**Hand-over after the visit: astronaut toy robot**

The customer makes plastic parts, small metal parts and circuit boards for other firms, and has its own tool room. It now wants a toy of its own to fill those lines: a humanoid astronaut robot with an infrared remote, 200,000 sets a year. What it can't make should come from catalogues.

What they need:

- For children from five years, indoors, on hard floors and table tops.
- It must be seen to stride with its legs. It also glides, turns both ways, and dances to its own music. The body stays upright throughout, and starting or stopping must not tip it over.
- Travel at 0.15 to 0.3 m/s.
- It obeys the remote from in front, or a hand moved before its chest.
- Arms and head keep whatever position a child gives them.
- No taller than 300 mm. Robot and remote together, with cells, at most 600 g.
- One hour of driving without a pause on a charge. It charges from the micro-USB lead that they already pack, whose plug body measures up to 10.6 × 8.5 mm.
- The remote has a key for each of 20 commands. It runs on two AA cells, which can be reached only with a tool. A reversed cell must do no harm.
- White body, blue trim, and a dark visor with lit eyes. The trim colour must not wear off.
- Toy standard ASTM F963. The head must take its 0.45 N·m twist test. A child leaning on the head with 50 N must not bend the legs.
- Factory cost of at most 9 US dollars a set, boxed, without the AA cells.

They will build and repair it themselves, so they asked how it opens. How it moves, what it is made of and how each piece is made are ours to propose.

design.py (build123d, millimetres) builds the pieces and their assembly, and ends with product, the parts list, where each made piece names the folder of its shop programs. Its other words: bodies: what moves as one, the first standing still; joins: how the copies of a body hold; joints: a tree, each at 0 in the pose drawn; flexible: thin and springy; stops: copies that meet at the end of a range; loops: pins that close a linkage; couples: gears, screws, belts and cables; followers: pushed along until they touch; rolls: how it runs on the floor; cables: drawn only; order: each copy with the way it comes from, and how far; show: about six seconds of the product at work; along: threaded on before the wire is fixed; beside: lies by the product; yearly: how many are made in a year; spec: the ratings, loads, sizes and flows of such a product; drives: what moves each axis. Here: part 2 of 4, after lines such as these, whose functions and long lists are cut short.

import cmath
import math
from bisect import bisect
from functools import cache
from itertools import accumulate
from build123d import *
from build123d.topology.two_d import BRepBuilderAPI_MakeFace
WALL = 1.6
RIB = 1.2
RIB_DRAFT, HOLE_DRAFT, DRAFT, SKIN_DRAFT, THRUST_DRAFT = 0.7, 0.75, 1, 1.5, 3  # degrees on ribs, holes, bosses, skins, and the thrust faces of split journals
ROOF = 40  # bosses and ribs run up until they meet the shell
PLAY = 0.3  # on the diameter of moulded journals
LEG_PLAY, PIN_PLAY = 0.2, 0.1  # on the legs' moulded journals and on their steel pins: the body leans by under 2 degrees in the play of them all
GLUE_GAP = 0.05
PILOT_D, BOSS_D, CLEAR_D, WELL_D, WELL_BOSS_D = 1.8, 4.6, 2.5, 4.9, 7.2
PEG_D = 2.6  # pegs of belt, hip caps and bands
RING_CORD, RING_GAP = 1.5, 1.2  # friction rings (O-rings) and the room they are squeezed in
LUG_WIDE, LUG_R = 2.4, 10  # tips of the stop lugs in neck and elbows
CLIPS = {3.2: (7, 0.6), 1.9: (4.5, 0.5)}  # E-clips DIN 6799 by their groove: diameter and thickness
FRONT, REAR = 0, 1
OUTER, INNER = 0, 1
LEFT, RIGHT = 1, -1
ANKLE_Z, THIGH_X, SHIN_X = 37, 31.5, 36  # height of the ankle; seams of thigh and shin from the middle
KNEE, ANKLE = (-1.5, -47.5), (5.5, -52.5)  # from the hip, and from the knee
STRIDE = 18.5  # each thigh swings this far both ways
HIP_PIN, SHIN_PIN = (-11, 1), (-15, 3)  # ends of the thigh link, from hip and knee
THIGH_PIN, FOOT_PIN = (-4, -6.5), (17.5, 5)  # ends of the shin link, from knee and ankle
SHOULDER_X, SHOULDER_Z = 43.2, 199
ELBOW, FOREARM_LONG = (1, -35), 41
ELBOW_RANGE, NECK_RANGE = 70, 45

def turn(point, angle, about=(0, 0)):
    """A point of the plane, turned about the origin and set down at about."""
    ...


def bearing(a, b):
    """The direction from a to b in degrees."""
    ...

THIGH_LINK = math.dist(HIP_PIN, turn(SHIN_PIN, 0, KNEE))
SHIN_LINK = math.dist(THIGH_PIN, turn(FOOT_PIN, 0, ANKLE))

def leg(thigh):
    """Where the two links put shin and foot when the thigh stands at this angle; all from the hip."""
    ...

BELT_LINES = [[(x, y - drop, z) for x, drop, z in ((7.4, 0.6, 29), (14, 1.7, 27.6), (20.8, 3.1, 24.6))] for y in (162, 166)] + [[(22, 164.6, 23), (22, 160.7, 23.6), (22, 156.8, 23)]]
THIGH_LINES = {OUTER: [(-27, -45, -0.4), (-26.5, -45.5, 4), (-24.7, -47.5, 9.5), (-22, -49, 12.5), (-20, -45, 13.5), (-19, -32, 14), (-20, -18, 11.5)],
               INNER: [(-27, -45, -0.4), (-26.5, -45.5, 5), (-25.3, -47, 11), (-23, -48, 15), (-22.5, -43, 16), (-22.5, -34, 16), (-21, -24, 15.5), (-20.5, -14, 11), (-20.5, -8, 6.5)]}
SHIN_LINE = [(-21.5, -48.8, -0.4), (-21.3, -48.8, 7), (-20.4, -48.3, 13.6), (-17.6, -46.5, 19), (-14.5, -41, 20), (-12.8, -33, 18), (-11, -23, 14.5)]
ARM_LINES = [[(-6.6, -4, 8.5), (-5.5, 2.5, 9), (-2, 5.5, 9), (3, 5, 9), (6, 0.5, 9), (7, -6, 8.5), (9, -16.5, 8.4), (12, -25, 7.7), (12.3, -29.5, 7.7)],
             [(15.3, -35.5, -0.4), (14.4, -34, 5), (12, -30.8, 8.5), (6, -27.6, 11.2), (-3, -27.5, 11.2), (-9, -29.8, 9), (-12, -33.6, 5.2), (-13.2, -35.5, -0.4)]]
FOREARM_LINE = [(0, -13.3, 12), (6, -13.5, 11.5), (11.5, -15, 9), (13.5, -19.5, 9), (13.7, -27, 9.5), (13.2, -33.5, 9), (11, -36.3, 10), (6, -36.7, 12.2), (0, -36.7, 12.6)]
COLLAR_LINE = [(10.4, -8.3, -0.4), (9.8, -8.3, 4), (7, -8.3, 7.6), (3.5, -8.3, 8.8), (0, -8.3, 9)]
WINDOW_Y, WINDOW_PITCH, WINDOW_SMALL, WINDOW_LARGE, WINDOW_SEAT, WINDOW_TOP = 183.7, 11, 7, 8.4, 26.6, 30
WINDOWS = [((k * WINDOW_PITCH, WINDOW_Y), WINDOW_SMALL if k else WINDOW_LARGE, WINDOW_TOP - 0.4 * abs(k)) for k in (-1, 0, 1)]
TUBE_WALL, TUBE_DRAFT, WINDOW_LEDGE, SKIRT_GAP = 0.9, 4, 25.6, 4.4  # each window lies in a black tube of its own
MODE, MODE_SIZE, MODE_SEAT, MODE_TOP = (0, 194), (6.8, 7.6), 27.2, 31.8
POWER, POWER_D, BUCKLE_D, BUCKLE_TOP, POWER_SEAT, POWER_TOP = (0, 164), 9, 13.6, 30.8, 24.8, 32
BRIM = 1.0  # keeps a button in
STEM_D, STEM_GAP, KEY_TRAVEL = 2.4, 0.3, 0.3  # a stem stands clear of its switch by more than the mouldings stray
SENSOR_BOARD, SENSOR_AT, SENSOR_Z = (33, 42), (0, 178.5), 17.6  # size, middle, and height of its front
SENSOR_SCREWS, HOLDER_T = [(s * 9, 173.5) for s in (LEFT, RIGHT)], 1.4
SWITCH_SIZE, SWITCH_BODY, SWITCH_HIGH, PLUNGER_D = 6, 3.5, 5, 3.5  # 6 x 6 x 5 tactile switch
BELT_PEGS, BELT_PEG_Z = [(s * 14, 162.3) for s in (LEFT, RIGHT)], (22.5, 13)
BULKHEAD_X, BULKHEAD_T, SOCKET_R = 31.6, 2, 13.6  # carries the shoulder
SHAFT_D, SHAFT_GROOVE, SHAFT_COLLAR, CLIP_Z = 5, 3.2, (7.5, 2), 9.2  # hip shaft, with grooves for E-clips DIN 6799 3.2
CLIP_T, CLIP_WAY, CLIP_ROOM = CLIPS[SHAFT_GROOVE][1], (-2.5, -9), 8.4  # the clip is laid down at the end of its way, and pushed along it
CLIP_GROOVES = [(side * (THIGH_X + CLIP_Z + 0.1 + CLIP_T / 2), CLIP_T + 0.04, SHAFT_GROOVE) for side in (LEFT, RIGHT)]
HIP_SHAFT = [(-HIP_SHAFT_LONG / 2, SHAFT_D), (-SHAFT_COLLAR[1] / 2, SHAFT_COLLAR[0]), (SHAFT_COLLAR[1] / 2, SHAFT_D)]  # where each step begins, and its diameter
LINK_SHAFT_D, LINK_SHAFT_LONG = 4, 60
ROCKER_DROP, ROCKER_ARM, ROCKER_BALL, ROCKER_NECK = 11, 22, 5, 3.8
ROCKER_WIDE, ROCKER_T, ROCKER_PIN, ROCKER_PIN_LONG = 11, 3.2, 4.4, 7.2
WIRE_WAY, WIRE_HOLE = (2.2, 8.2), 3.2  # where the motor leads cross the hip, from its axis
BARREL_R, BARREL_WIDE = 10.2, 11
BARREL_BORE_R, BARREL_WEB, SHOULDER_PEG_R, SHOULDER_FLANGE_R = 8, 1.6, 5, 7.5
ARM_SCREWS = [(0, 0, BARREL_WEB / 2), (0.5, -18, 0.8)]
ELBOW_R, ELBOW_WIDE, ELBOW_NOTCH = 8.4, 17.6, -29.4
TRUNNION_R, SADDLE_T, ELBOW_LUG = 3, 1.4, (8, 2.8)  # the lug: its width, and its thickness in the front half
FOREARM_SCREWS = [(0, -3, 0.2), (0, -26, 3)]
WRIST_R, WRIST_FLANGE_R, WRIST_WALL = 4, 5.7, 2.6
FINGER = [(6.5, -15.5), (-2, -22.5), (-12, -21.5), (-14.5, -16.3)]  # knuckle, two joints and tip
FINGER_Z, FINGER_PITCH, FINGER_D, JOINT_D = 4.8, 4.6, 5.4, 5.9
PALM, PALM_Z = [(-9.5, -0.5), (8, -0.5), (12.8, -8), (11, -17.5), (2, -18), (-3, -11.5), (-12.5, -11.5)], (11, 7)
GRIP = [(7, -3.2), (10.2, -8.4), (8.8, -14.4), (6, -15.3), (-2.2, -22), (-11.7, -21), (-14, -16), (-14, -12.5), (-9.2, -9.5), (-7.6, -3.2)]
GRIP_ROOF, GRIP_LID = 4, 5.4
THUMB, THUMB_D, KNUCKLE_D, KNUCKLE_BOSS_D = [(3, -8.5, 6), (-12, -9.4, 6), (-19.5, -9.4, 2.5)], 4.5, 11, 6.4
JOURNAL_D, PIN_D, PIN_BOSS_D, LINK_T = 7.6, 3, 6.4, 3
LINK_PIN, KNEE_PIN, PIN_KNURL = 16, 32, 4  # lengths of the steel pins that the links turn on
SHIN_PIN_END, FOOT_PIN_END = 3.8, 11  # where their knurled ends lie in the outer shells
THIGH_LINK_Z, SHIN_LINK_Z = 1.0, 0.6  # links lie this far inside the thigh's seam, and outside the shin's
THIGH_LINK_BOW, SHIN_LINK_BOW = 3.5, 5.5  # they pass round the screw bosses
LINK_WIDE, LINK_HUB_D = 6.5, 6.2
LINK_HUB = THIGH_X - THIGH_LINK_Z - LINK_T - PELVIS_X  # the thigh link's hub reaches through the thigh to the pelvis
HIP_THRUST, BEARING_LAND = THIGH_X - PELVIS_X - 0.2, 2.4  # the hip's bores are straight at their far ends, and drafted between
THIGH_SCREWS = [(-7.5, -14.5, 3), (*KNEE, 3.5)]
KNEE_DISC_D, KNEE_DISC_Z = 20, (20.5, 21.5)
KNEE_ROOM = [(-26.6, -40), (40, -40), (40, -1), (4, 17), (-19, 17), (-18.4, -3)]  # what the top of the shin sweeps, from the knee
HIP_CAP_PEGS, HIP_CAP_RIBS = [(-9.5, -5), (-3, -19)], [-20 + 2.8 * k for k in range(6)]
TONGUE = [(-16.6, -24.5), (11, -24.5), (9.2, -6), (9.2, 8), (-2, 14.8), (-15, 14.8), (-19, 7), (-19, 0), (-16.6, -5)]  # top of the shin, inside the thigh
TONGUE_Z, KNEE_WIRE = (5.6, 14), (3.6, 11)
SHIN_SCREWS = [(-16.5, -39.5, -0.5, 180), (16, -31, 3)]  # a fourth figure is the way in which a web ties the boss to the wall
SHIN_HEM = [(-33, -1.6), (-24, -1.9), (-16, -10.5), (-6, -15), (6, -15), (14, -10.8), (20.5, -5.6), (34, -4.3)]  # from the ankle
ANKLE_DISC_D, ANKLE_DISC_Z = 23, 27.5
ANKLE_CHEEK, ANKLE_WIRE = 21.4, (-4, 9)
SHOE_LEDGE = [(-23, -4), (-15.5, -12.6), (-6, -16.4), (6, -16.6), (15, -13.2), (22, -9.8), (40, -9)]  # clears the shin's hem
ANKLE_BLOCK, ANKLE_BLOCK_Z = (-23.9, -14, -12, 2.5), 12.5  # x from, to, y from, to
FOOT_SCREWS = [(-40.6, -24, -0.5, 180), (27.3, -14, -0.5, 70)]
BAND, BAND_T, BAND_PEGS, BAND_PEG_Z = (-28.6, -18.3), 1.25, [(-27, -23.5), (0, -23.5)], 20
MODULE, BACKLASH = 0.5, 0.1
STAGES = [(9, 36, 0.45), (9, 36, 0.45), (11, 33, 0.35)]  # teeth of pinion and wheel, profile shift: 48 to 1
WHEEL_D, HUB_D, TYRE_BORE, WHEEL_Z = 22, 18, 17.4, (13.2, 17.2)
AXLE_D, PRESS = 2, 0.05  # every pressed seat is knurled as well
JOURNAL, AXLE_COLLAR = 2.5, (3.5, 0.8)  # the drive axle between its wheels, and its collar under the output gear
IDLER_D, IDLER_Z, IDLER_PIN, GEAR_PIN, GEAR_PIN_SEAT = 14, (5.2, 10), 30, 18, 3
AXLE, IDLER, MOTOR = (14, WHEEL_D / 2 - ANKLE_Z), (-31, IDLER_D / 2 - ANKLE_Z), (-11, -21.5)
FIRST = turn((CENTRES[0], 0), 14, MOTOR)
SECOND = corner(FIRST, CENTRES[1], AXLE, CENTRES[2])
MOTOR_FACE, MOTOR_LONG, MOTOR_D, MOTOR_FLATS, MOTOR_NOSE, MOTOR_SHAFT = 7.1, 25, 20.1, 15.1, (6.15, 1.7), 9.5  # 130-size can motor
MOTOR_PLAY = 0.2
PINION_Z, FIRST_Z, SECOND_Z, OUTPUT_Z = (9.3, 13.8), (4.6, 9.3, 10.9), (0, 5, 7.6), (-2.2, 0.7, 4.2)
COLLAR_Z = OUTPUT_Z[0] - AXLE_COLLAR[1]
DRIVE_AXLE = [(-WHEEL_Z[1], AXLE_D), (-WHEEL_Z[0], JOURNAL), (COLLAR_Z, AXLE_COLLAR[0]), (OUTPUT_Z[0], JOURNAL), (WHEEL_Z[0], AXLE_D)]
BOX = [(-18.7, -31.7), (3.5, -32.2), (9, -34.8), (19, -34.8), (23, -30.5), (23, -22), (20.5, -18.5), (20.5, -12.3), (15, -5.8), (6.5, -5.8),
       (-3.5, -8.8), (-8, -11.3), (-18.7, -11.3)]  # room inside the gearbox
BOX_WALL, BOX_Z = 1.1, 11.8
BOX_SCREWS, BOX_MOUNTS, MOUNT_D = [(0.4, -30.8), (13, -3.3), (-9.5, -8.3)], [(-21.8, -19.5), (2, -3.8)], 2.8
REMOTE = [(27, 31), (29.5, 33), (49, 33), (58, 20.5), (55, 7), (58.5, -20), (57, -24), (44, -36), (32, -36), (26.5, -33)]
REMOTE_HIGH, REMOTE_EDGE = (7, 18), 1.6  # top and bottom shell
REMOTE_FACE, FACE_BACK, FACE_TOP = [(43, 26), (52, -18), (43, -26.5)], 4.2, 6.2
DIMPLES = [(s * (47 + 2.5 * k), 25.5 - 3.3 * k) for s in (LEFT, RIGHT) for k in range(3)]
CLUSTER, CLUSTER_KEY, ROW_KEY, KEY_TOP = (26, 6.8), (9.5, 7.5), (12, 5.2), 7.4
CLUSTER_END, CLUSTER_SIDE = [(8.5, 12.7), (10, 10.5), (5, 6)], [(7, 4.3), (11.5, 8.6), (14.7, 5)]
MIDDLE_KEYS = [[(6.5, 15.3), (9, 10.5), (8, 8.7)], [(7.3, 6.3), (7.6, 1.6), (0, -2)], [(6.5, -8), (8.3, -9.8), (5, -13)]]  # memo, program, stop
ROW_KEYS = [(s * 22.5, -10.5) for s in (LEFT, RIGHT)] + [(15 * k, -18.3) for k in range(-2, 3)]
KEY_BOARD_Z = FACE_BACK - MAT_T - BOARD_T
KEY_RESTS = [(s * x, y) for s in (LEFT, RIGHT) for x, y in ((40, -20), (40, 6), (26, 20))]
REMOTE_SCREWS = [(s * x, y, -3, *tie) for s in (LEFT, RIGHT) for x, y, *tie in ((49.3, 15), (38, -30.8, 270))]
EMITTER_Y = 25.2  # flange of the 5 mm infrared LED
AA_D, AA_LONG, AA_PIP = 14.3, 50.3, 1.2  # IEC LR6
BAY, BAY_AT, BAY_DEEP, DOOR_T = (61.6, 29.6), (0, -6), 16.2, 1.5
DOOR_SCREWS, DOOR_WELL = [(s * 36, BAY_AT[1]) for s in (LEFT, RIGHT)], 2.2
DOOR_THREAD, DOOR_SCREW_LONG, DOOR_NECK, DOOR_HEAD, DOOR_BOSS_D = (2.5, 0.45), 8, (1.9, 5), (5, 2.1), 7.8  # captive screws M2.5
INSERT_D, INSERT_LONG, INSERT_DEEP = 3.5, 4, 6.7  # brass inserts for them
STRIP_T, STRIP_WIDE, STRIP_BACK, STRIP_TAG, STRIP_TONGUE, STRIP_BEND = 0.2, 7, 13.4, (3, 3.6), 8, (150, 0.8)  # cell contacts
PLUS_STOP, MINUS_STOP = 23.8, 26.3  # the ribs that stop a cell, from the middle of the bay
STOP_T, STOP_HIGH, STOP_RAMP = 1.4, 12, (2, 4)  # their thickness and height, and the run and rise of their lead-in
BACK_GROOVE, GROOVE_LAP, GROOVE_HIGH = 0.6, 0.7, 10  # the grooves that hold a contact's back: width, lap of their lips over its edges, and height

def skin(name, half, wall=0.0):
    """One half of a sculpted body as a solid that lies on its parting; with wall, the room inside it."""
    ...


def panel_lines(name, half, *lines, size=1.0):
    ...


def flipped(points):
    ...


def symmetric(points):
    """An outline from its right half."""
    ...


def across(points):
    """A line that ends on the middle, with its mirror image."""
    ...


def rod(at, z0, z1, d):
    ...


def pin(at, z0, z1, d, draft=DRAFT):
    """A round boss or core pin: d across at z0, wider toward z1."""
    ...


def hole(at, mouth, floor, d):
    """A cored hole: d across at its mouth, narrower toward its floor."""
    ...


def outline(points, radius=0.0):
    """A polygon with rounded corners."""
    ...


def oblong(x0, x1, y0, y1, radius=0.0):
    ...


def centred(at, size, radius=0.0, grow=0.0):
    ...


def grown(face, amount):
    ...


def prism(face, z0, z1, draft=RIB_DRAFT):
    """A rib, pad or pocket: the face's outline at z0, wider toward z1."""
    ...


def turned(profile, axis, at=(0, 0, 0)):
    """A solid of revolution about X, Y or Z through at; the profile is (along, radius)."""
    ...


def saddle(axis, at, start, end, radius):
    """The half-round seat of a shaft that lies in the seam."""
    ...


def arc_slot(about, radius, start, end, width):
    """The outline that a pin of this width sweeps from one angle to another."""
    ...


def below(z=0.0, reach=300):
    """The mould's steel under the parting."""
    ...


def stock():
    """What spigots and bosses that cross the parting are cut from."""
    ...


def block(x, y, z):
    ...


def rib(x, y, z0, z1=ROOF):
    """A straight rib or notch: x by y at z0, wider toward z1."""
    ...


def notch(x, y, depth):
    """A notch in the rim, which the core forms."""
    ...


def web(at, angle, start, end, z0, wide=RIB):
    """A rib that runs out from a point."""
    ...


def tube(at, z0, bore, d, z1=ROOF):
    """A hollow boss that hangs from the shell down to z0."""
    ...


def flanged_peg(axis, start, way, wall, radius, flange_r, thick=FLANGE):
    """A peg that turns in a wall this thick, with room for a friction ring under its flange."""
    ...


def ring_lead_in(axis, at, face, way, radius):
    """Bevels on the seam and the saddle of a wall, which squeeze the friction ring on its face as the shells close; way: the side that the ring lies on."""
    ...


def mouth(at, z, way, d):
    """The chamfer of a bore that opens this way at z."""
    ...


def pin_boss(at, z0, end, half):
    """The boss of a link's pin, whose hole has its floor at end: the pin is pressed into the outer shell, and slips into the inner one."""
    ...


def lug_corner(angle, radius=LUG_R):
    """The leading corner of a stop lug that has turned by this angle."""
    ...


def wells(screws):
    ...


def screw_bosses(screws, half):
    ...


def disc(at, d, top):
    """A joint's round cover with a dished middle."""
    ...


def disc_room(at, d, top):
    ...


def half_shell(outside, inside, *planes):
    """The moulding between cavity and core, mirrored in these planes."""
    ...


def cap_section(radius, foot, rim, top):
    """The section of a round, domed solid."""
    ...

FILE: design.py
@cache
def belt_outside(half):
    with BuildPart() as outside:
        add(stock())
        add(skin("belt", half))
        if half == FRONT:
            r = BUCKLE_D / 2
            add(panel_lines("belt", half, *BELT_LINES, *map(flipped, BELT_LINES)), mode=Mode.SUBTRACT)
            add(turned([(22, 0), (22, r + 0.2), (BUCKLE_TOP - 0.9, r), (BUCKLE_TOP, r - 0.9), (BUCKLE_TOP, 0)], "Z", POWER))
            add(pin(POWER, 20, ROOF, POWER_D + PLAY), mode=Mode.SUBTRACT)
    return outside.part


@cache
def belt_inside(half):
    with BuildPart() as inside:
        add(below())
        add(skin("waist", half, -GLUE_GAP))
        add([rod(at, BELT_PEG_Z[half], ROOF, PEG_D) for at in BELT_PEGS], mode=Mode.SUBTRACT)
    return inside.part


def make_belt_front():
    return half_shell(belt_outside(FRONT), belt_inside(FRONT))


def make_belt_rear():
    return half_shell(belt_outside(REAR), belt_inside(REAR), Plane.XY)


def button(face, hollow, seat, top):
    """A hollow push button with a brim behind the shell and a stem over its switch."""
    with BuildPart() as key:
        add(prism(grown(face, -0.1), top, seat - BRIM, DRAFT))
        fillet(key.edges().group_by(Axis.Z)[-1], 0.8)
        add(prism(grown(face, 0.9), seat - BRIM, seat, 0))
        add(prism(hollow, top - WALL, seat - 2 * BRIM, DRAFT), mode=Mode.SUBTRACT)
        add(pin((0, 0), SENSOR_Z + SWITCH_HIGH + STEM_GAP, top - 1, STEM_D))
    return key.part


def make_mode_button():
    return button(centred((0, 0), MODE_SIZE, 1.5), centred((0, 0), MODE_SIZE, 0.8, -1.2), MODE_SEAT, MODE_TOP)


def make_power_button():
    return button(*(Face(Wire.make_circle(POWER_D / 2 - inset)) for inset in (0, 1.3)), POWER_SEAT, POWER_TOP)


def skirt_gap():
    """It lets the receiver's solder pads pass under the skirt of its window."""
    return rib((-WINDOW_LARGE, WINDOW_LARGE), (-SKIRT_GAP / 2, SKIRT_GAP / 2), SENSOR_Z + 2.4, SENSOR_Z - 1)


def window(d, top, *gaps):
    """An infrared window with a hollow back, which widens its field; its skirt stands on the board and holds it against the ledge of its tube."""
    nose, skirt, roof = d / 2 - TUBE_WALL - 0.05, d - 0.2, WINDOW_LEDGE - 1
    with BuildPart() as lens:
        revolve(cap_section(nose, roof, top - 0.4, top), Axis.Z)
        add(pin((0, 0), WINDOW_LEDGE, SENSOR_Z, skirt, TUBE_DRAFT))
        add(pin((0, 0), roof, SENSOR_Z - 1, skirt - 2, TUBE_DRAFT), mode=Mode.SUBTRACT)
        revolve(cap_section(nose - 0.5, roof - 1, roof + 0.2, roof + 1.6), Axis.Z, mode=Mode.SUBTRACT)
        for gap in gaps:
            add(gap, mode=Mode.SUBTRACT)
    return lens.part


def make_emitter_window():
    return window(*WINDOWS[0][1:])


def make_receiver_window():
    return window(*WINDOWS[1][1:], skirt_gap())


def make_sensor_holder():
    """Three black tubes run from the board out through the shell, so that no light passes from an emitter to the receiver inside the robot."""
    shoulder = WINDOW_SEAT - 0.1
    with BuildPart() as holder:
        add(prism(oblong(-SENSOR_BOARD[0] / 2, SENSOR_BOARD[0] / 2, SENSOR_SCREWS[0][1] - 3.4, WINDOW_Y + 6.3, 2), SENSOR_Z, SENSOR_Z + HOLDER_T, 0))
        add(prism(centred((0, WINDOW_Y), (2 * WINDOW_PITCH, 4)), shoulder, SENSOR_Z, DRAFT))
        for at, d, top in WINDOWS:
            add([pin(at, shoulder, SENSOR_Z, d + 2.2, TUBE_DRAFT), pin(at, top - 0.4, shoulder - 1, d - 0.1, 0.5)])
        for at, d, top in WINDOWS:
            add([pin(at, WINDOW_LEDGE, SENSOR_Z - 1, d, TUBE_DRAFT), pin(at, top, WINDOW_LEDGE - 1, d - 2 * TUBE_WALL - 0.1, HOLE_DRAFT)], mode=Mode.SUBTRACT)
        add([rod(at, 0, ROOF, CLEAR_D) for at in SENSOR_SCREWS], mode=Mode.SUBTRACT)
    return holder.part


def shaft_profile(steps):
    """Half the section of a steel shaft with chamfered ends, centred on its origin; each step is where it begins, and its diameter."""
    (start, first), last = steps[0], steps[-1][1]
    shoulders = [point for (_, before), (z, d) in zip(steps, steps[1:]) for point in ((z, before / 2), (z, d / 2))]
    return [(start, 0), (start, first / 2 - 0.3), (start + 0.3, first / 2), *shoulders, (-start - 0.3, last / 2), (-start, last / 2 - 0.3), (-start, 0)]


def steel_shaft(steps, grooves=()):
    """Each groove is its middle, width and diameter."""
    with BuildPart() as shaft:
        add(turned(shaft_profile(steps), "Z"))
        for z, wide, d in grooves:
            with BuildSketch(Plane.XY.offset(z - wide / 2)):
                Circle(2 * d)
                Circle(d / 2, mode=Mode.SUBTRACT)
            extrude(amount=wide, mode=Mode.SUBTRACT)
    return shaft.part


def make_hip_shaft():
    return steel_shaft(HIP_SHAFT, CLIP_GROOVES)


def make_link_shaft():
    """Knurled where it is pressed into the left flank of the pelvis."""
    return steel_shaft([(-LINK_SHAFT_LONG / 2, LINK_SHAFT_D)])


def make_hip_rocker():
    """A flat beam with a ball in each thigh: one leg goes back as the other advances."""
    tip, neck = ROCKER_ARM - ROCKER_BALL, ROCKER_NECK / 2
    side = [(3, ROCKER_WIDE / 2), (tip - 2, neck + 0.4), (tip + 1, 0.8)]
    with BuildPart() as rocker:
        with BuildSketch():
            add(outline(symmetric(side + [(x, -y) for x, y in side[::-1]])))
        extrude(amount=ROCKER_T / 2, both=True)
        for way in (LEFT, RIGHT):
            add(turned([(way * x, r) for x, r in ((8, 0), (8, neck - 0.5), (tip - 2, neck), (ROCKER_ARM, neck), (ROCKER_ARM, 0))], "X"))
            with Locations((way * ROCKER_ARM, 0)):
                Sphere(ROCKER_BALL / 2)
        Cylinder(ROCKER_PIN / 2, ROCKER_PIN_LONG)
        Cylinder(ROCKER_PIN / 2 - RIB, ROCKER_PIN_LONG, mode=Mode.SUBTRACT)
        for way in (LEFT, RIGHT):
            add([block((way * tip, way * ROOF), (-ROOF, ROOF), (z * 2, z * ROOF)) for z in (1, -1)], mode=Mode.SUBTRACT)  # flats on the balls
    return rocker.part


# ======== Arms
def make_shoulder_barrel():
    """Its peg turns all round in the torso, with no stop that the long arm could shear; the upper arm spreads about its web."""
    half, start = BARREL_WIDE / 2, BULKHEAD_X + 0.09 - SHOULDER_X
    rim = [(-half, BARREL_R - 0.8), (0.7 - half, BARREL_R - 0.1), (0, BARREL_R), (half - 0.7, BARREL_R - 0.1), (half, BARREL_R - 0.8)]
    with BuildPart() as barrel:
        add(flanged_peg("X", start, -1, BULKHEAD_T + 0.09, SHOULDER_PEG_R, SHOULDER_FLANGE_R))
        add(turned([(start, 0), (start, SHOULDER_PEG_R + 0.2), (start + 0.3, half), (-BARREL_BORE_R - 0.4, half - 0.3), (-BARREL_BORE_R - 0.4, 0)], "X"))
        add(turned([(-half, 0), *rim, (half, 0)], "Z"))
        add([pin((0, 0), way * BARREL_WEB / 2, way * BARREL_WIDE, 2 * BARREL_BORE_R, SKIN_DRAFT) for way in (1, -1)], mode=Mode.SUBTRACT)
        add(turned([(-20, 0), (-20, SHOULDER_PEG_R - WALL), (-BARREL_R, SHOULDER_PEG_R - WALL - 0.3), (-BARREL_R, 0)], "X"), mode=Mode.SUBTRACT)
        with BuildSketch():
            Circle(WELL_BOSS_D / 2 + 0.15)
        extrude(amount=half, both=True, mode=Mode.SUBTRACT)
    return barrel.part


@cache
def upper_arm_outside(half):
    with BuildPart() as outside:
        add(stock())
        add(skin("upper arm", half))
        if half == FRONT:
            add(panel_lines("upper arm", half, *ARM_LINES), mode=Mode.SUBTRACT)
        else:
            add(wells(ARM_SCREWS), mode=Mode.SUBTRACT)
    return outside.part


@cache
def upper_arm_inside(half):
    (x, y), gap = ELBOW, ELBOW_WIDE / 2 + RING_GAP
    lug = (x - ELBOW_LUG[0] / 2, x + ELBOW_LUG[0] / 2)
    with BuildPart() as inside:
        add(below())
        add(skin("upper arm", half, WALL))
        add(pin((0, 0), BARREL_WIDE / 2 + 0.2, -0.45, 2 * BARREL_R + PLAY))
        add(prism(oblong(x - gap + 0.3, x + gap - 0.3, y - 15, ELBOW_NOTCH, 5.5), 14, -0.45, DRAFT) if half == FRONT else
            turned([(x + gap - 0.2, 0), (x + gap - 0.2, 5), (x + 7.6, 7.2), (x + 4, ELBOW_R + 0.5), (x - 4, ELBOW_R + 0.5), (x - 7.6, 7.2), (x - gap + 0.2, 5), (x - gap + 0.2, 0)], "X", (0, y, 0)))
        add([rib((x + side * gap, x + side * (gap + SADDLE_T)), (y - 4.6, y + 5.5), 0) for side in (LEFT, RIGHT)] + screw_bosses(ARM_SCREWS, half), mode=Mode.SUBTRACT)
        if half == FRONT:
            add(tube((0, 0), BARREL_WEB / 2, 7.7, 9.8), mode=Mode.SUBTRACT)  # backs the barrel's web
            add(rib(lug, (y + ELBOW_R + 0.2, y + ELBOW_R + 0.2 + WALL), ELBOW_LUG[1]), mode=Mode.SUBTRACT)  # stop of the straight elbow
        else:
            low, deep = lug_corner(ELBOW_RANGE, ELBOW_R + 0.6)
            add(pin((0, 0), BARREL_WEB / 2 + RING_GAP, ROOF, 10.6), mode=Mode.SUBTRACT)  # presses the friction ring
            add(rib(lug, (y + low - 2 * RIB, y + low - 0.02), deep), mode=Mode.SUBTRACT)  # stop of the bent elbow
        add(saddle("X", (x, y, 0), -gap - SADDLE_T - 0.4, gap + SADDLE_T + 0.4, TRUNNION_R))
        for side in (LEFT, RIGHT):
            add(ring_lead_in("X", (x, y, 0), side * gap, -side, TRUNNION_R))
    return inside.part


def make_left_upper_arm_front():
    return half_shell(upper_arm_outside(FRONT), upper_arm_inside(FRONT))


def make_left_upper_arm_rear():
    return half_shell(upper_arm_outside(REAR), upper_arm_inside(REAR), Plane.XY)


def make_right_upper_arm_front():
    return half_shell(upper_arm_outside(FRONT), upper_arm_inside(FRONT), Plane.YZ)


def make_right_upper_arm_rear():
    return half_shell(upper_arm_outside(REAR), upper_arm_inside(REAR), Plane.XY, Plane.YZ)


@cache
def forearm_outside(half):
    seat, end = ELBOW_WIDE / 2, ELBOW_WIDE / 2 + RING_GAP + SADDLE_T + 0.2
    with BuildPart() as outside:
        add(stock())
        add(skin("forearm", half))
        add(panel_lines("forearm", half, across(COLLAR_LINE)), mode=Mode.SUBTRACT)
        trunnion = [(end, 0), (end, TRUNNION_R - 0.5), (end - 0.35, TRUNNION_R - PLAY / 2), (seat, TRUNNION_R - PLAY / 2), (seat - 0.1, TRUNNION_R + 1.7), (seat - 2.5, TRUNNION_R + 2.6)]
        add(turned(trunnion + flipped(trunnion)[::-1], "X"))
        add(block((-ELBOW_LUG[0] / 2, ELBOW_LUG[0] / 2), (ELBOW_R - WALL, LUG_R), (-0.45, LUG_WIDE / 2 if half else ELBOW_LUG[1])))
        add(panel_lines("forearm", half, FOREARM_LINE, flipped(FOREARM_LINE)) if half == FRONT else wells(FOREARM_SCREWS), mode=Mode.SUBTRACT)
    return outside.part


@cache
def forearm_inside(half):
    with BuildPart() as inside:
        add(below())
        add(skin("forearm", half, WALL))
        add([rib((-9, 9), (0.8 - FOREARM_LONG, WRIST_WALL - FOREARM_LONG), 0), *screw_bosses(FOREARM_SCREWS, half)], mode=Mode.SUBTRACT)
        add(saddle("Y", (0, -FOREARM_LONG, 0), -1, WRIST_WALL + 0.5, WRIST_R))
        add(ring_lead_in("Y", (0, -FOREARM_LONG, 0), WRIST_WALL, 1, WRIST_R))
    return inside.part


def make_forearm_front():
    return half_shell(forearm_outside(FRONT), forearm_inside(FRONT))


def make_forearm_rear():
    return half_shell(forearm_outside(REAR), forearm_inside(REAR), Plane.XY)


def digit(points, d, joint_d):
    """A finger or thumb: round bones between ball joints."""
    spots = [Vector(p) for p in points]
    bones = [Solid.make_cylinder(d / 2, (b - a).length, Plane(a, x_dir=(b - a).cross(Vector(0, 0, 1)).cross(a - b), z_dir=b - a)) for a, b in zip(spots, spots[1:])]
    return bones + [Pos(p) * Rot(0, 0, 45) * Solid.make_sphere(joint_d / 2) for p in spots]


def thumb_pad():
    """The thumb is as broad as the first two fingers."""
    (bend, y, high), (end, _, low), r = *THUMB[1:], THUMB_D / 2 + 0.2
    side = outline([(end - 5, -1), (end - 5, low), (end, low), (bend, high), (bend + 3, high), (bend + 3, -1)])
    plan = oblong(end - r, bend + 6, y - r, y + r, r - 0.1)
    return prism(plan, high, 0, DRAFT) & (Location(Plane.XZ) * prism(side, 0, 20, 0))


def grip():
    """The hollow of the fist, open at the little finger."""
    return prism(outline(GRIP, 0.8), GRIP_ROOF, -PALM_Z[0] - 3, DRAFT) + pin(THUMB[0], PALM_Z[1], GRIP_ROOF - 1, KNUCKLE_D - 4.4)


def wrist_bore():
    return turned([(-1.2, 0), (-1.2, WRIST_R - WALL - 0.3), (9, WRIST_R - WALL - 0.05), (9, 0)], "Y")


def fist(*planes):
    with BuildPart() as hand:
        for z in (-PALM_Z[0], PALM_Z[1]):
            add(prism(outline(PALM, 3.6), 0, z, -DRAFT))
        fillet(hand.edges().group_by(Axis.Z)[-1], 3)
        fillet(hand.edges().group_by(Axis.Z)[0], 1)
        add(prism(grown(outline(GRIP, 0.8), 0.3), GRIP_ROOF - 0.5, GRIP_LID, 0))
        for k in range(4):
            add(digit([(x, y, FINGER_Z - k * FINGER_PITCH) for x, y in FINGER], FINGER_D, JOINT_D))
        add([*digit(THUMB, THUMB_D, THUMB_D + 0.3), thumb_pad()])
        for d, rim, top in ((KNUCKLE_D, 1, 2.2), (KNUCKLE_BOSS_D, 2.4, 2.8)):
            add(Pos(*THUMB[0][:2]) * revolve(cap_section(d / 2, GRIP_ROOF, PALM_Z[1] + rim, PALM_Z[1] + top), Axis.Z, mode=Mode.PRIVATE))
        add(turned([(-1, 0), (-1, WRIST_FLANGE_R), (-0.25, WRIST_FLANGE_R - 0.2), (0, WRIST_R + 0.1), (0, 0)], "Y"))
        add(flanged_peg("Y", 0, 1, WRIST_WALL, WRIST_R, WRIST_FLANGE_R))
        add([grip(), wrist_bore()], mode=Mode.SUBTRACT)
        for plane in planes:
            mirror(about=plane, mode=Mode.REPLACE)
    return hand.part


def make_left_fist():
    return fist()


def make_right_fist():
    return fist(Plane.YZ)


# ======== Thigh
def knee_range():
    """The thigh's angles against the shin at both ends of the stride."""
    return [leg(a)["thigh"] - leg(a)["shin"] for a in (-STRIDE, STRIDE)]


def knee_cheek(half):
    """How far from the thigh's seam the top of the shin ends, with its play."""
    return TONGUE_Z[half] + (1 - 2 * half) * (SHIN_X - THIGH_X) + PLAY / 2


def hip_arc(at, reach, width):
    """What a pin of the pelvis sweeps in the thigh."""
    return arc_slot((0, 0), math.hypot(*at), bearing((0, 0), at) - reach, bearing((0, 0), at) + reach, width)


def clip_way(wall=0.0):
    """The channel under the hip cap, along which the E-clip is pushed onto the shaft."""
    with BuildSketch() as channel:
        SlotCenterPoint((CLIP_WAY[0] / 2, CLIP_WAY[1] / 2), CLIP_WAY, CLIP_ROOM + 2 * wall)
    return channel.face()


def ball_slot(wall=0.0):
    """The pocket of the rocker's ball; its mouth is flared."""
    return centred((0, -ROCKER_DROP - 0.3), (ROCKER_BALL + LEG_PLAY, ROCKER_BALL + 1.2), 1 + wall, wall)


@cache
def thigh_outside(half):
    with BuildPart() as outside:
        add(stock())
        add(skin("thigh", half))
        add(panel_lines("thigh", half, THIGH_LINES[half]), mode=Mode.SUBTRACT)
        add(disc(KNEE, KNEE_DISC_D, KNEE_DISC_Z[half]))
        if half == OUTER:
            add(prism(clip_way(), CLIP_Z, ROOF, DRAFT), mode=Mode.SUBTRACT)
            add([rod(at, 5, ROOF, PEG_D + 2 * GLUE_GAP) for at in HIP_CAP_PEGS], mode=Mode.SUBTRACT)
        else:
            ball = THIGH_X - ROCKER_ARM
            add(pin((0, 0), HIP_THRUST, HIP_THRUST - 2, SHAFT_D + 2 * WALL + 0.6, 10))
            add([*wells(THIGH_SCREWS), mouth((0, 0), HIP_THRUST, 1, SHAFT_D + PIN_PLAY)], mode=Mode.SUBTRACT)
            for at, width, reach in ((HIP_PIN, LINK_HUB_D + 0.4, STRIDE - 0.9), (WIRE_WAY, WIRE_HOLE, STRIDE - 2)):  # the slot for the link's hub ends the stride
                add(prism(hip_arc(at, reach, width), 2, ROOF, 0), mode=Mode.SUBTRACT)
            add([prism(ball_slot(-0.04), ball - 4, ROOF, 0.6), prism(ball_slot(-0.1), ball + 0.6, ball + 8, 14)], mode=Mode.SUBTRACT)
    return outside.part

@cache
def thigh_inside(half):
    cheek, meet, stud = knee_cheek(half), THIGH_SCREWS[1][2], turn(THIGH_PIN, 0, KNEE)
    with BuildPart() as inside:
        add(below())
        add(skin("thigh", half, WALL))
        add(disc_room(KNEE, KNEE_DISC_D, KNEE_DISC_Z[half]))
        add(prism(outline([turn(p, 0, KNEE) for p in KNEE_ROOM], 4), cheek + 0.3, -0.45, DRAFT))
        add([*screw_bosses(THIGH_SCREWS, half), tube(KNEE, cheek, WELL_BOSS_D - 0.6, JOURNAL_D + 1.4)], mode=Mode.SUBTRACT)
        add([pin_boss(stud, cheek + 0.1, KNEE_PIN / 2 + 0.3 * half, half), web(stud, bearing(stud, KNEE), 2.2, 4, cheek + 0.2, 3)], mode=Mode.SUBTRACT)
        if half == OUTER:
            add(tube(KNEE, meet + 0.1, BOSS_D - 0.5, WELL_BOSS_D + 0.2), mode=Mode.SUBTRACT)  # knee journal
            add([rod(stud, 0, KNEE_PIN / 2, PIN_D - PRESS), pin(stud, KNEE_PIN / 2 - 3, 0, PIN_D - PRESS, 0.6)])  # the pin's seat runs on into the knee disc
            add(prism(clip_way(1.4), CLIP_Z - WALL, ROOF, DRAFT), mode=Mode.SUBTRACT)  # floor of the E-clip's way
            add(prism(hip_arc(HIP_PIN, STRIDE, RIB), PLAY / 2 - THIGH_LINK_Z, ROOF), mode=Mode.SUBTRACT)  # keeps the thigh link on its shaft
        else:
            add(prism(ball_slot(1.4), THIGH_X - ROCKER_ARM - 2.5, ROOF), mode=Mode.SUBTRACT)
        add(pin((0, 0), 4, ROOF, SHAFT_D + 2 * WALL), mode=Mode.SUBTRACT)
        end, bore = (CLIP_Z, HIP_THRUST)[half], SHAFT_D + PIN_PLAY
        add([rod((0, 0), end - BEARING_LAND, end + 0.2, bore), pin((0, 0), end - BEARING_LAND, -1, bore), mouth((0, 0), 4, -1, bore + 0.1)])  # hip bearing
    return inside.part


def make_left_thigh_outer():
    return half_shell(thigh_outside(OUTER), thigh_inside(OUTER))


def make_left_thigh_inner():
    return half_shell(thigh_outside(INNER), thigh_inside(INNER), Plane.XY)


def make_right_thigh_outer():
    return half_shell(thigh_outside(OUTER), thigh_inside(OUTER), Plane.XY)


def make_right_thigh_inner():
    return half_shell(thigh_outside(INNER), thigh_inside(INNER))


@cache
def hip_cap_outside():
    with BuildPart() as outside:
        add(stock())
        add(skin("hip cap", OUTER))
        add(panel_lines("hip cap", OUTER, *([(-11, y, 17), (-6, y, 17.5), (-1, y, 17)] for y in HIP_CAP_RIBS), size=1.7), mode=Mode.SUBTRACT)
    return outside.part


@cache
def hip_cap_inside():
    with BuildPart() as inside:
        add(below())
        add(skin("thigh", OUTER, -GLUE_GAP))
        add([rod(at, 9.5, ROOF, PEG_D) for at in HIP_CAP_PEGS], mode=Mode.SUBTRACT)
    return inside.part


def make_left_hip_cap():
    return half_shell(hip_cap_outside(), hip_cap_inside())


def make_right_hip_cap():
    return half_shell(hip_cap_outside(), hip_cap_inside(), Plane.XY)


# ======== Shin
@cache
def shin_outside(half):
    tongue, sweep, angle = TONGUE_Z[half], knee_range(), bearing((0, 0), THIGH_PIN)
    with BuildPart() as outside:
        add(stock())
        add(skin("shin", half))
        add(panel_lines("shin", half, SHIN_LINE), mode=Mode.SUBTRACT)
        add([prism(outline(TONGUE, 3), tongue, -0.45, DRAFT), disc(ANKLE, ANKLE_DISC_D, ANKLE_DISC_Z)])
        add([rod((0, 0), tongue - 2 * WALL, tongue + 1, JOURNAL_D + LEG_PLAY), mouth((0, 0), tongue + 0.15, 1, JOURNAL_D + LEG_PLAY)], mode=Mode.SUBTRACT)  # knee bearing
        add(prism(arc_slot((0, 0), math.hypot(*THIGH_PIN), angle + sweep[0], angle + sweep[1], PIN_D + 0.6), tongue - 2 * WALL, tongue + 1, 0), mode=Mode.SUBTRACT)
        if half == INNER:
            add(wells(SHIN_SCREWS), mode=Mode.SUBTRACT)
    return outside.part


@cache
def shin_inside(half):
    link = SHIN_X - THIGH_X + THIGH_LINK_Z  # the thigh link lies this far inside the seam
    hem = [turn(p, 0, ANKLE) for p in (*SHIN_HEM, (SHIN_HEM[-1][0], -30), (SHIN_HEM[0][0], -30))]
    with BuildPart() as inside:
        add(below())
        add(skin("shin", half, WALL))
        add([prism(grown(outline(TONGUE, 3), -WALL), TONGUE_Z[half] - WALL, -0.45, DRAFT), disc_room(ANKLE, ANKLE_DISC_D, ANKLE_DISC_Z)])
        add(prism(outline(hem, 3), 30, -0.45, DRAFT))
        add([*screw_bosses(SHIN_SCREWS, half), tube(ANKLE, ANKLE_CHEEK, JOURNAL_D + PLAY, JOURNAL_D + 3.2)], mode=Mode.SUBTRACT)
        if half == OUTER:
            add(pin_boss(SHIN_PIN, PLAY / 2 - link, SHIN_PIN_END, half), mode=Mode.SUBTRACT)
        else:
            add([rib((-23, -6.5), (SHIN_PIN[1] - 4.2, 17), link + LINK_T + 0.5, -0.45), notch((KNEE_WIRE[0] - 1.8, KNEE_WIRE[0] + 1.8), (KNEE_WIRE[1] - 3, KNEE_WIRE[1] + 3), 8)])
            add(pin_boss(SHIN_PIN, link + LINK_T + PLAY / 2, LINK_PIN - SHIN_PIN_END + 0.3, half), mode=Mode.SUBTRACT)
    return inside.part


def make_left_shin_outer():
    return half_shell(shin_outside(OUTER), shin_inside(OUTER))


def make_left_shin_inner():
    return half_shell(shin_outside(INNER), shin_inside(INNER), Plane.XY)


def make_right_shin_outer():
    return half_shell(shin_outside(OUTER), shin_inside(OUTER), Plane.XY)


def make_right_shin_inner():
    return half_shell(shin_outside(INNER), shin_inside(INNER))


def bowed_link(long, bow, hub=0.0, *planes):
    """A flat link from the origin along X, with an eye at each end; with hub, the first eye is a sleeve that stands out so far."""
    top = LINK_T / 2
    with BuildPart() as link:
        with BuildSketch():
            SlotArc(Edge.make_three_point_arc((0, 0), (long / 2, -bow), (long, 0)), LINK_WIDE)
        extrude(amount=top, both=True)
        if hub:
            add(pin((0, 0), top + hub, top, LINK_HUB_D, 0.6))
            add(pin((0, 0), top - 0.5, top + hub + 1, LINK_SHAFT_D + PIN_PLAY, 0.6), mode=Mode.SUBTRACT)
        for at, d, end in (((0, 0), (LINK_SHAFT_D if hub else PIN_D) + PIN_PLAY, top + hub), ((long, 0), PIN_D + PIN_PLAY, top)):
            add([rod(at, -top, top, d), mouth(at, end, 1, d), mouth(at, -top, -1, d)], mode=Mode.SUBTRACT)
        for plane in planes:
            mirror(about=plane, mode=Mode.REPLACE)
    return link.part


def make_left_thigh_link():
    return bowed_link(THIGH_LINK, THIGH_LINK_BOW, LINK_HUB, Plane.XY)


def make_right_thigh_link():
    return bowed_link(THIGH_LINK, THIGH_LINK_BOW, LINK_HUB)


def make_shin_link():
    return bowed_link(SHIN_LINK, SHIN_LINK_BOW)


def make_link_pin():
    """Knurled at the end that is pressed into the outer shell of shin or foot."""
    return steel_shaft([(-LINK_PIN / 2, PIN_D)])


def make_knee_pin():
    """It carries the shin link from one half of the thigh to the other; knurled at the outer end."""
    return steel_shaft([(-KNEE_PIN / 2, PIN_D)])


# ======== Foot
def ledge(drop=0.0):
    """What is taken off the shoe, so that the shin's hem can pass."""
    points = [(SHOE_LEDGE[0][0], 15), *SHOE_LEDGE, (SHOE_LEDGE[-1][0], 15)]
    return prism(grown(outline(points, 3), drop) if drop else outline(points, 3), -0.7, 30, DRAFT)


@cache
def foot_outside(half):
    with BuildPart() as outside:
        add(skin("shoe", half))
        add(ledge(), mode=Mode.SUBTRACT)
        add(stock())
        add([skin("instep", half), prism(oblong(*ANKLE_BLOCK, 2), ANKLE_BLOCK_Z, -0.45, DRAFT)])
        add([pin((0, 0), ANKLE_DISC_Z - 3, 19.5, JOURNAL_D), pin((0, 0), ANKLE_CHEEK - PLAY / 2, 18, JOURNAL_D + 2.4)])  # ankle journal
        add([rod(at, BAND_PEG_Z - 2, ROOF, PEG_D + 2 * GLUE_GAP) for at in BAND_PEGS], mode=Mode.SUBTRACT)
        if half == INNER:
            add(wells(FOOT_SCREWS), mode=Mode.SUBTRACT)
    return outside.part


@cache
def foot_inside(half):
    sole = (-ANKLE_Z - 1, 5 - ANKLE_Z)
    with BuildPart() as inside:
        add(skin("shoe", half, WALL))
        add(ledge(WALL), mode=Mode.SUBTRACT)
        add(below())
        add([skin("instep", half, WALL), prism(grown(oblong(*ANKLE_BLOCK, 2), -WALL), ANKLE_BLOCK_Z - WALL, -0.45, DRAFT), pin((0, 0), ANKLE_DISC_Z - 3 - WALL, 15, 4.6)])
        add(prism(centred(MOTOR, (MOTOR_FLATS, MOTOR_D), 6.3, BOX_WALL + 0.3), MOTOR_LONG - MOTOR_FACE + BOX_WALL + 0.3, BOX_Z, DRAFT))  # room for the motor's cup
        add([notch((AXLE[0] - 12, AXLE[0] + 9.6), sole, WHEEL_Z[1] + 0.5),
             notch((IDLER[0] - 6.6, IDLER[0] + 6.6), sole, IDLER_Z[1] + 0.4)])
        add(notch((FOOT_PIN[0] - 13, FOOT_PIN[0] + 7), (FOOT_PIN[1] - 4.2, 12), SHIN_LINK_Z + LINK_T + 0.5) if half == OUTER else
            notch((ANKLE_WIRE[0] - 2, ANKLE_WIRE[0] + 2), (ANKLE_WIRE[1] - 4, 12), 8))
        bosses = screw_bosses(FOOT_SCREWS, half) + [pin(IDLER, IDLER_Z[1] + PLAY, ROOF, 4.6) - hole(IDLER, IDLER_Z[1], ROOF, AXLE_D + 0.15)]
        for at in BOX_MOUNTS:
            bosses += [pin(at, BOX_Z - 4, ROOF, MOUNT_D - 0.3), pin(at, BOX_Z + 0.05, ROOF, 3.6)]
        if half == OUTER:
            bosses += [pin_boss(FOOT_PIN, SHIN_LINK_Z + LINK_T + PLAY / 2, FOOT_PIN_END, half)]
        else:
            bosses += [pin_boss(FOOT_PIN, PLAY / 2 - SHIN_LINK_Z, LINK_PIN - FOOT_PIN_END + 0.3, half), web(FOOT_PIN, 20, 1.9, 7, 0.4, 5)]
        add(bosses, mode=Mode.SUBTRACT)
    return inside.part


def make_left_foot_outer():
    return half_shell(foot_outside(OUTER), foot_inside(OUTER))


def make_left_foot_inner():
    return half_shell(foot_outside(INNER), foot_inside(INNER), Plane.XY)


def make_right_foot_outer():
    return half_shell(foot_outside(OUTER), foot_inside(OUTER), Plane.XY)


def make_right_foot_inner():
    return half_shell(foot_outside(INNER), foot_inside(INNER))


@cache
def band_outside(half):
    with BuildPart() as outside:
        add(skin("shoe", half, -BAND_T))
        add(rib((-60, 60), BAND, 27, -0.45), mode=Mode.INTERSECT)
        add(stock())
        if half == INNER:
            add(pin(FOOT_SCREWS[0][:2], 3, ROOF, WELL_D + 0.1), mode=Mode.SUBTRACT)  # lets the driver into the toe's well
    return outside.part


@cache
def band_inside(half):
    with BuildPart() as inside:
        add(below())
        add(skin("shoe", half, -GLUE_GAP))
        add([rod(at, BAND_PEG_Z, ROOF, PEG_D) for at in BAND_PEGS], mode=Mode.SUBTRACT)
    return inside.part


def make_left_band_outer():
    return half_shell(band_outside(OUTER), band_inside(OUTER))


def make_left_band_inner():
    return half_shell(band_outside(INNER), band_inside(INNER), Plane.XY)


def make_right_band_outer():
    return half_shell(band_outside(OUTER), band_inside(OUTER), Plane.XY)


def make_right_band_inner():
    return half_shell(band_outside(INNER), band_inside(INNER))


# ======== Foot drive
def from_rim(z):
    """The gear case is drawn from its rim down."""
    return BOX_Z - z


@cache
def gear_case_outside():
    floor, cup = from_rim(-BOX_Z) + BOX_WALL, from_rim(MOTOR_FACE - MOTOR_LONG) + MOTOR_PLAY / 2 + BOX_WALL
    with BuildPart() as outside:
        add(stock())
        add([prism(grown(outline(BOX, 1.5), BOX_WALL), floor, -0.45), prism(centred(MOTOR, (MOTOR_FLATS, MOTOR_D), 6.1, BOX_WALL + MOTOR_PLAY / 2), cup, floor - 0.5, DRAFT)])
        add([pin(at, floor - 0.3, -0.45, BOSS_D) for at in BOX_SCREWS] + [pin(at, from_rim(-BOX_Z), -0.45, MOUNT_D + 2.2) for at in BOX_MOUNTS])
        add([pin(at, 9, floor + 1, 2) for at in BOX_SCREWS] + [pin(at, GEAR_PIN + 0.2, floor + 1, 2) for at in (FIRST, SECOND)] + [pin(at, from_rim(0) + 0.6, floor, MOUNT_D - 0.4) for at in BOX_MOUNTS], mode=Mode.SUBTRACT)
        add(prism(centred(MOTOR, (13.4, 10), 2), cup - 2, cup + 1, 0), mode=Mode.SUBTRACT)  # window for the motor's tags
    return outside.part


@cache
def gear_case_inside():
    floor, cup = from_rim(-BOX_Z), from_rim(MOTOR_FACE - MOTOR_LONG) + MOTOR_PLAY / 2
    with BuildPart() as inside:
        add(below())
        add([prism(outline(BOX, 1.5), floor, -0.45), prism(centred(MOTOR, (MOTOR_FLATS, MOTOR_D), 5, MOTOR_PLAY / 2), cup, floor - 0.5, DRAFT)])
        posts = [pin(at, from_rim(z - 0.2), ROOF, d + 2 * BOX_WALL) for at, z, d in ((FIRST, FIRST_Z[0], AXLE_D), (SECOND, SECOND_Z[0], AXLE_D), (AXLE, COLLAR_Z, JOURNAL))]
        add(posts + [pin(at, 0, floor + 0.5, BOSS_D - 0.1, RIB_DRAFT) for at in BOX_SCREWS], mode=Mode.SUBTRACT)
        add([rod(at, 0, GEAR_PIN - 1, AXLE_D - PRESS) + pin(at, GEAR_PIN - 1 - GEAR_PIN_SEAT, 0, AXLE_D + 0.05) for at in (FIRST, SECOND)])
        add([rod(AXLE, 0, floor + 2, JOURNAL + PIN_PLAY), mouth(AXLE, from_rim(COLLAR_Z - 0.2) - 0.2, -1, JOURNAL + PIN_PLAY)])
        add([hole(at, -1, 7.8, PILOT_D + 0.08) for at in BOX_SCREWS] + [pin(at, from_rim(0) - 0.6, -1, MOUNT_D - 0.4) for at in BOX_MOUNTS])
    return inside.part


def make_gear_case():
    return half_shell(gear_case_outside(), gear_case_inside(), Plane.XY)


def make_gear_cover():
    top, nose, collar, room = BOX_Z + BOX_WALL, MOTOR_NOSE[0] + 0.1, MOTOR_FACE + MOTOR_PLAY / 2, MOTOR_FACE + MOTOR_SHAFT + 0.8
    with BuildPart() as cover:
        with BuildSketch(Plane.XY.offset(BOX_Z)):
            add(grown(outline(BOX, 1.5), BOX_WALL + 0.2))
            with Locations(*BOX_SCREWS):
                Circle(BOSS_D / 2 + 0.4)
            with Locations(*BOX_MOUNTS):
                Circle(2.3, mode=Mode.SUBTRACT)
            with Locations(*BOX_SCREWS):
                Circle(CLEAR_D / 2, mode=Mode.SUBTRACT)
        extrude(amount=BOX_WALL)
        with BuildPart():  # a collar that holds the motor's nose, open toward the first gear
            add(pin(MOTOR, collar, BOX_Z, nose + 2.6))
            add(prism(outline([MOTOR, *(turn((20, 0), bearing(MOTOR, FIRST) + a, MOTOR) for a in (-68, 68))]), BOX_Z, MOTOR_FACE - 1, DRAFT), mode=Mode.SUBTRACT)
        add(pin(MOTOR, room + BOX_WALL, BOX_Z, nose + 2 * BOX_WALL, SKIN_DRAFT))
        add([pin(AXLE, SECOND_Z[2] + 0.4, BOX_Z, JOURNAL + 2 * BOX_WALL), pin(turn((3.4, 0), bearing(FIRST, SECOND), SECOND), SECOND_Z[2] + 0.2, BOX_Z, 2)])
        add(pin(FIRST, FIRST_Z[2] + 0.3, BOX_Z, AXLE_D + 2 * BOX_WALL))  # a thrust collar keeps the first gear's face and its gate off the cover
        add([hole(MOTOR, MOTOR_FACE, room, nose), rod(AXLE, 0, top, JOURNAL + PIN_PLAY), mouth(AXLE, SECOND_Z[2] + 0.2, -1, JOURNAL + PIN_PLAY)], mode=Mode.SUBTRACT)
        add([rod(at, 0, top, AXLE_D + 0.05) for at in (FIRST, SECOND)], mode=Mode.SUBTRACT)
    return cover.part


def teeth(count, shift, z0, z1):
    """A spur gear with 20 degree involute teeth, the first of them along X; a pinion's tips are cut back."""
    pitch, pressure = MODULE * count / 2, math.radians(20)
    base, root, tip = pitch * math.cos(pressure), pitch + MODULE * (shift - 1.25), pitch + MODULE * (1 + shift - 0.25 * (shift > 0))
    thick = (MODULE * (math.pi / 2 + 2 * shift * math.tan(pressure)) - BACKLASH / 2) / (2 * pitch)

    def flank(r):
        roll = math.acos(min(base / r, 1))
        return math.degrees(thick + math.tan(pressure) - pressure - math.tan(roll) + roll)

    radii = [(low := max(base, root)) + (tip - low) * share for share in (0, 0.4, 1)]
    edges = []
    for k in range(count):
        middle = 360 * k / count
        up, down = ([Vector(*turn((r, 0), middle + side * flank(r))) for r in radii] for side in (-1, 1))
        gap = [Vector(*turn((root, 0), middle + a)) for a in (flank(low), 360 / count - flank(low))]
        edges += [Edge.make_three_point_arc(*up), Edge.make_line(up[2], down[2]), Edge.make_three_point_arc(*down[::-1]), Edge.make_line(*gap)]
        if low > root:
            edges += [Edge.make_line(down[0], gap[0]), Edge.make_line(gap[1], Vector(*turn((low, 0), middle + 360 / count - flank(low))))]
    return prism(Face(Wire(edges)), z0, z1, 0)


def make_motor_pinion():
    with BuildPart() as pinion:
        add(teeth(STAGES[0][0], STAGES[0][2], *PINION_Z))
        add(rod((0, 0), *PINION_Z, AXLE_D - PRESS), mode=Mode.SUBTRACT)
    return pinion.part


def compound_gear(wheel, pinion, z):
    """The wheel of one stage and the pinion of the next; it runs free on its pin."""
    with BuildPart() as gear:
        add([teeth(pinion[0], pinion[2], *z[:2]), teeth(wheel[1], -wheel[2], *z[1:])])
        add(rod((0, 0), z[0], z[2], AXLE_D + 0.1), mode=Mode.SUBTRACT)
    return gear.part


def make_first_gear():
    return compound_gear(*STAGES[:2], FIRST_Z)


def make_second_gear():
    return compound_gear(*STAGES[1:], SECOND_Z)


def make_output_gear():
    with BuildPart() as gear:
        add([teeth(STAGES[2][1], -STAGES[2][2], *OUTPUT_Z[1:]), pin((0, 0), *OUTPUT_Z[:2], JOURNAL + 2.6)])
        add([rod((0, 0), OUTPUT_Z[0], OUTPUT_Z[2], JOURNAL - PRESS), turned([(OUTPUT_Z[2], 2.5), (OUTPUT_Z[2] - 1.8, 2.6), (OUTPUT_Z[2] - 1.8, 5.8), (OUTPUT_Z[2], 5.9)], "Z")],
            mode=Mode.SUBTRACT)
    return gear.part


def make_drive_axle():
    """Knurled under the gear and both wheels; its ends are thinner, so that their knurls pass gear and bearings, and the wheels stop on its shoulders."""
    return steel_shaft(DRIVE_AXLE)


def make_gear_pin():
    """Knurled at the end that is pressed into the gear case."""
    return steel_shaft([(-GEAR_PIN / 2, AXLE_D)])


def make_wheel_hub():
    (z0, z1), r = WHEEL_Z, HUB_D / 2
    with BuildPart() as hub:
        with BuildSketch(Plane.XZ):
            Polygon((AXLE_D / 2 - PRESS / 2, z0), (r + 0.7, z0), (r + 0.65, z0 + 1), (r + 0.02, z0 + 1), (r - 0.03, z1 - 0.3), (r - 0.3, z1), (r - 1.4, z1), (r - 1.5, z0 + 1.4),
                    (2.6, z0 + 1.4), (2.5, z1), (AXLE_D / 2 - PRESS / 2, z1), align=None)
        revolve(axis=Axis.Z)
    return hub.part


def make_tyre():
    """Its bore is smaller than the hub, and it is stretched on."""
    with BuildPart() as tyre:
        with BuildSketch(Plane.XY.offset(WHEEL_Z[0] + 1)):
            Circle(WHEEL_D / 2)
            Circle(TYRE_BORE / 2, mode=Mode.SUBTRACT)
        extrude(amount=WHEEL_Z[1] - WHEEL_Z[0] - 1)
        chamfer(tyre.edges().filter_by(GeomType.CIRCLE).group_by(SortBy.RADIUS)[-1], 0.4)
    return tyre.part


def make_idler_wheel():
    (z0, z1), r, bore = IDLER_Z, IDLER_D / 2, AXLE_D / 2 + 0.1
    with BuildPart() as idler:
        with BuildSketch(Plane.XZ):
            Polygon((bore, 0.1), (2.2, 0.1), (2.35, z1 - 1.5), (r - 1.5, z1 - 1.5), (r - 1.4, z0), (r - 0.4, z0), (r - 0.05, z0 + 0.4), (r, z1 - 2.2), (r - 0.05, z1 - 0.4),
                    (r - 0.4, z1), (bore, z1), align=None)
        revolve(axis=Axis.Z)
    return idler.part


# ======== Remote
def key_outlines():
    keys = [symmetric(key) for key in MIDDLE_KEYS]
    for side in (LEFT, RIGHT):
        end, flank = symmetric(CLUSTER_END), CLUSTER_SIDE + [(x, -y) for x, y in CLUSTER_SIDE[::-1]]
        keys += [[turn(p, angle, (side * CLUSTER[0], CLUSTER[1])) for p in key] for key in (end, flank) for angle in (0, 180)]
    plain = [((side * CLUSTER[0], CLUSTER[1]), CLUSTER_KEY) for side in (LEFT, RIGHT)] + [(at, ROW_KEY) for at in ROW_KEYS]
    return [outline(key, 0.8) for key in keys] + [centred(at, size, 0.8) for at, size in plain]


def remote_body(half, wall=0.0):
    """One half of the case with its bevelled edge; with wall, the room inside it."""
    with BuildPart() as body:
        with BuildSketch(Plane.XY.offset(-0.45)):
            add(grown(outline(symmetric(REMOTE)), -wall) if wall else outline(symmetric(REMOTE)))
        extrude(amount=REMOTE_HIGH[half] - wall + 0.45, taper=DRAFT)
        chamfer(body.edges().group_by(Axis.Z)[-1], REMOTE_EDGE - 0.6 * wall)
    return body.part


def door_outline(play=0.0):
    return centred(BAY_AT, (2 * DOOR_SCREWS[0][0] + DOOR_BOSS_D + 2, BAY[1] + 3), 3, play)


def contact_places():
    """Where each of the four contacts stands in the cell bay: its x, and the y of its cell."""
    return [(end * BAY[0] / 2, BAY_AT[1] + row * (AA_D + 0.3) / 2) for row in (1, -1) for end in (LEFT, RIGHT)]


def cell_stops(x, y):
    """Two ribs beside a contact stop the cell before the tongue takes a set. At the plus end they stand proud of the tongue, so that a reversed cell makes no contact."""
    end, root, (run, rise) = math.copysign(1, x), REMOTE_HIGH[REAR] - BAY_DEEP, STOP_RAMP
    face, back, top = PLUS_STOP if x * (y - BAY_AT[1]) < 0 else MINUS_STOP, abs(x) + 0.7, root + STOP_HIGH
    lead_in = outline([(end * (face + k * run), top + (k - 1) * rise) for k in (-1, 2)] + [(end * (face - run), top + rise)])
    ribs = [oblong(end * face, end * back, y + side * (STRIP_WIDE / 2 + PLAY), y + side * (STRIP_WIDE / 2 + PLAY + STOP_T)) for side in (1, -1)]
    return [prism(plan, root - 0.3, top, -RIB_DRAFT) - Location(Plane.XZ) * prism(lead_in, -ROOF, ROOF, 0) for plan in ribs]


def contact_lips(x, y):
    """A lip on each stop rib makes a groove with the bay's end wall; the contact's back slides down between them."""
    end, root, edge = math.copysign(1, x), REMOTE_HIGH[REAR] - BAY_DEEP, STRIP_WIDE / 2
    lips = [oblong(x - end * BACK_GROOVE, x - end * (BACK_GROOVE + RIB), y + side * (edge - GROOVE_LAP), y + side * (edge + PLAY + STOP_T / 2)) for side in (1, -1)]
    return [prism(plan, root - 0.3, root + GROOVE_HIGH, -RIB_DRAFT) for plan in lips]


@cache
def remote_outside(half):
    top = REMOTE_HIGH[half]
    with BuildPart() as outside:
        add(stock())
        add(remote_body(half))
        if half == FRONT:
            add(prism(grown(outline(symmetric(REMOTE_FACE), 3), 0.1), top - 3, top + 1, 0), mode=Mode.SUBTRACT)
            add([pin(at, top - 0.5, top + 0.1, 1, 45) for at in DIMPLES], mode=Mode.SUBTRACT)
        else:
            add([prism(door_outline(0.15), top - DOOR_T, top + 1, 0), prism(centred(BAY_AT, BAY), top - BAY_DEEP, top), *wells(REMOTE_SCREWS)], mode=Mode.SUBTRACT)
            add([stop for at in contact_places() for stop in cell_stops(*at) + contact_lips(*at)])
            for at in DOOR_SCREWS:  # room for the door's boss and the screw's clip, and the insert's hole
                add([pin(at, top - DOOR_WELL - RIB, top, DOOR_BOSS_D + 0.2), pin(at, top - INSERT_DEEP, top, CLIPS[DOOR_NECK[0]][0] + 0.5),
                     rod(at, top - INSERT_DEEP - INSERT_LONG - 1, top, INSERT_D)], mode=Mode.SUBTRACT)
            add([prism(centred((x - math.copysign(0.6, x), y), (1.2, STRIP_TAG[0] + 0.2)), 0.1, top - BAY_DEEP + 1, 0) for x, y in contact_places()], mode=Mode.SUBTRACT)
    return outside.part


@cache
def remote_inside(half):
    top = REMOTE_HIGH[half]
    with BuildPart() as inside:
        add(below())
        add(remote_body(half, WALL))
        add(screw_bosses(REMOTE_SCREWS, half), mode=Mode.SUBTRACT)
        if half == REAR:
            add([prism(centred(BAY_AT, BAY, 0, 1.4), top - BAY_DEEP - 1.4, top), prism(door_outline(1.4), top - DOOR_T - 1.4, top, 0)], mode=Mode.SUBTRACT)
            for at in DOOR_SCREWS:
                add([pin(at, top - DOOR_WELL - 2 * RIB, top, DOOR_BOSS_D + 2.6), pin(at, top - INSERT_DEEP - INSERT_LONG - 1 - RIB, top, DOOR_BOSS_D)], mode=Mode.SUBTRACT)
            add([pin(at, -KEY_BOARD_Z, top, 2.6) for at in KEY_RESTS] + [pin((x, BAY_AT[1]), -KEY_BOARD_Z, 1, 2.6) for x in (-12, 12)], mode=Mode.SUBTRACT)
        add(saddle("Y", (0, 0, 0), EMITTER_Y, REMOTE[0][1] + 1, 2.55))
    return inside.part


def make_remote_top():
    return half_shell(remote_outside(FRONT), remote_inside(FRONT))


def make_remote_bottom():
    return half_shell(remote_outside(REAR), remote_inside(REAR), Plane.XY)
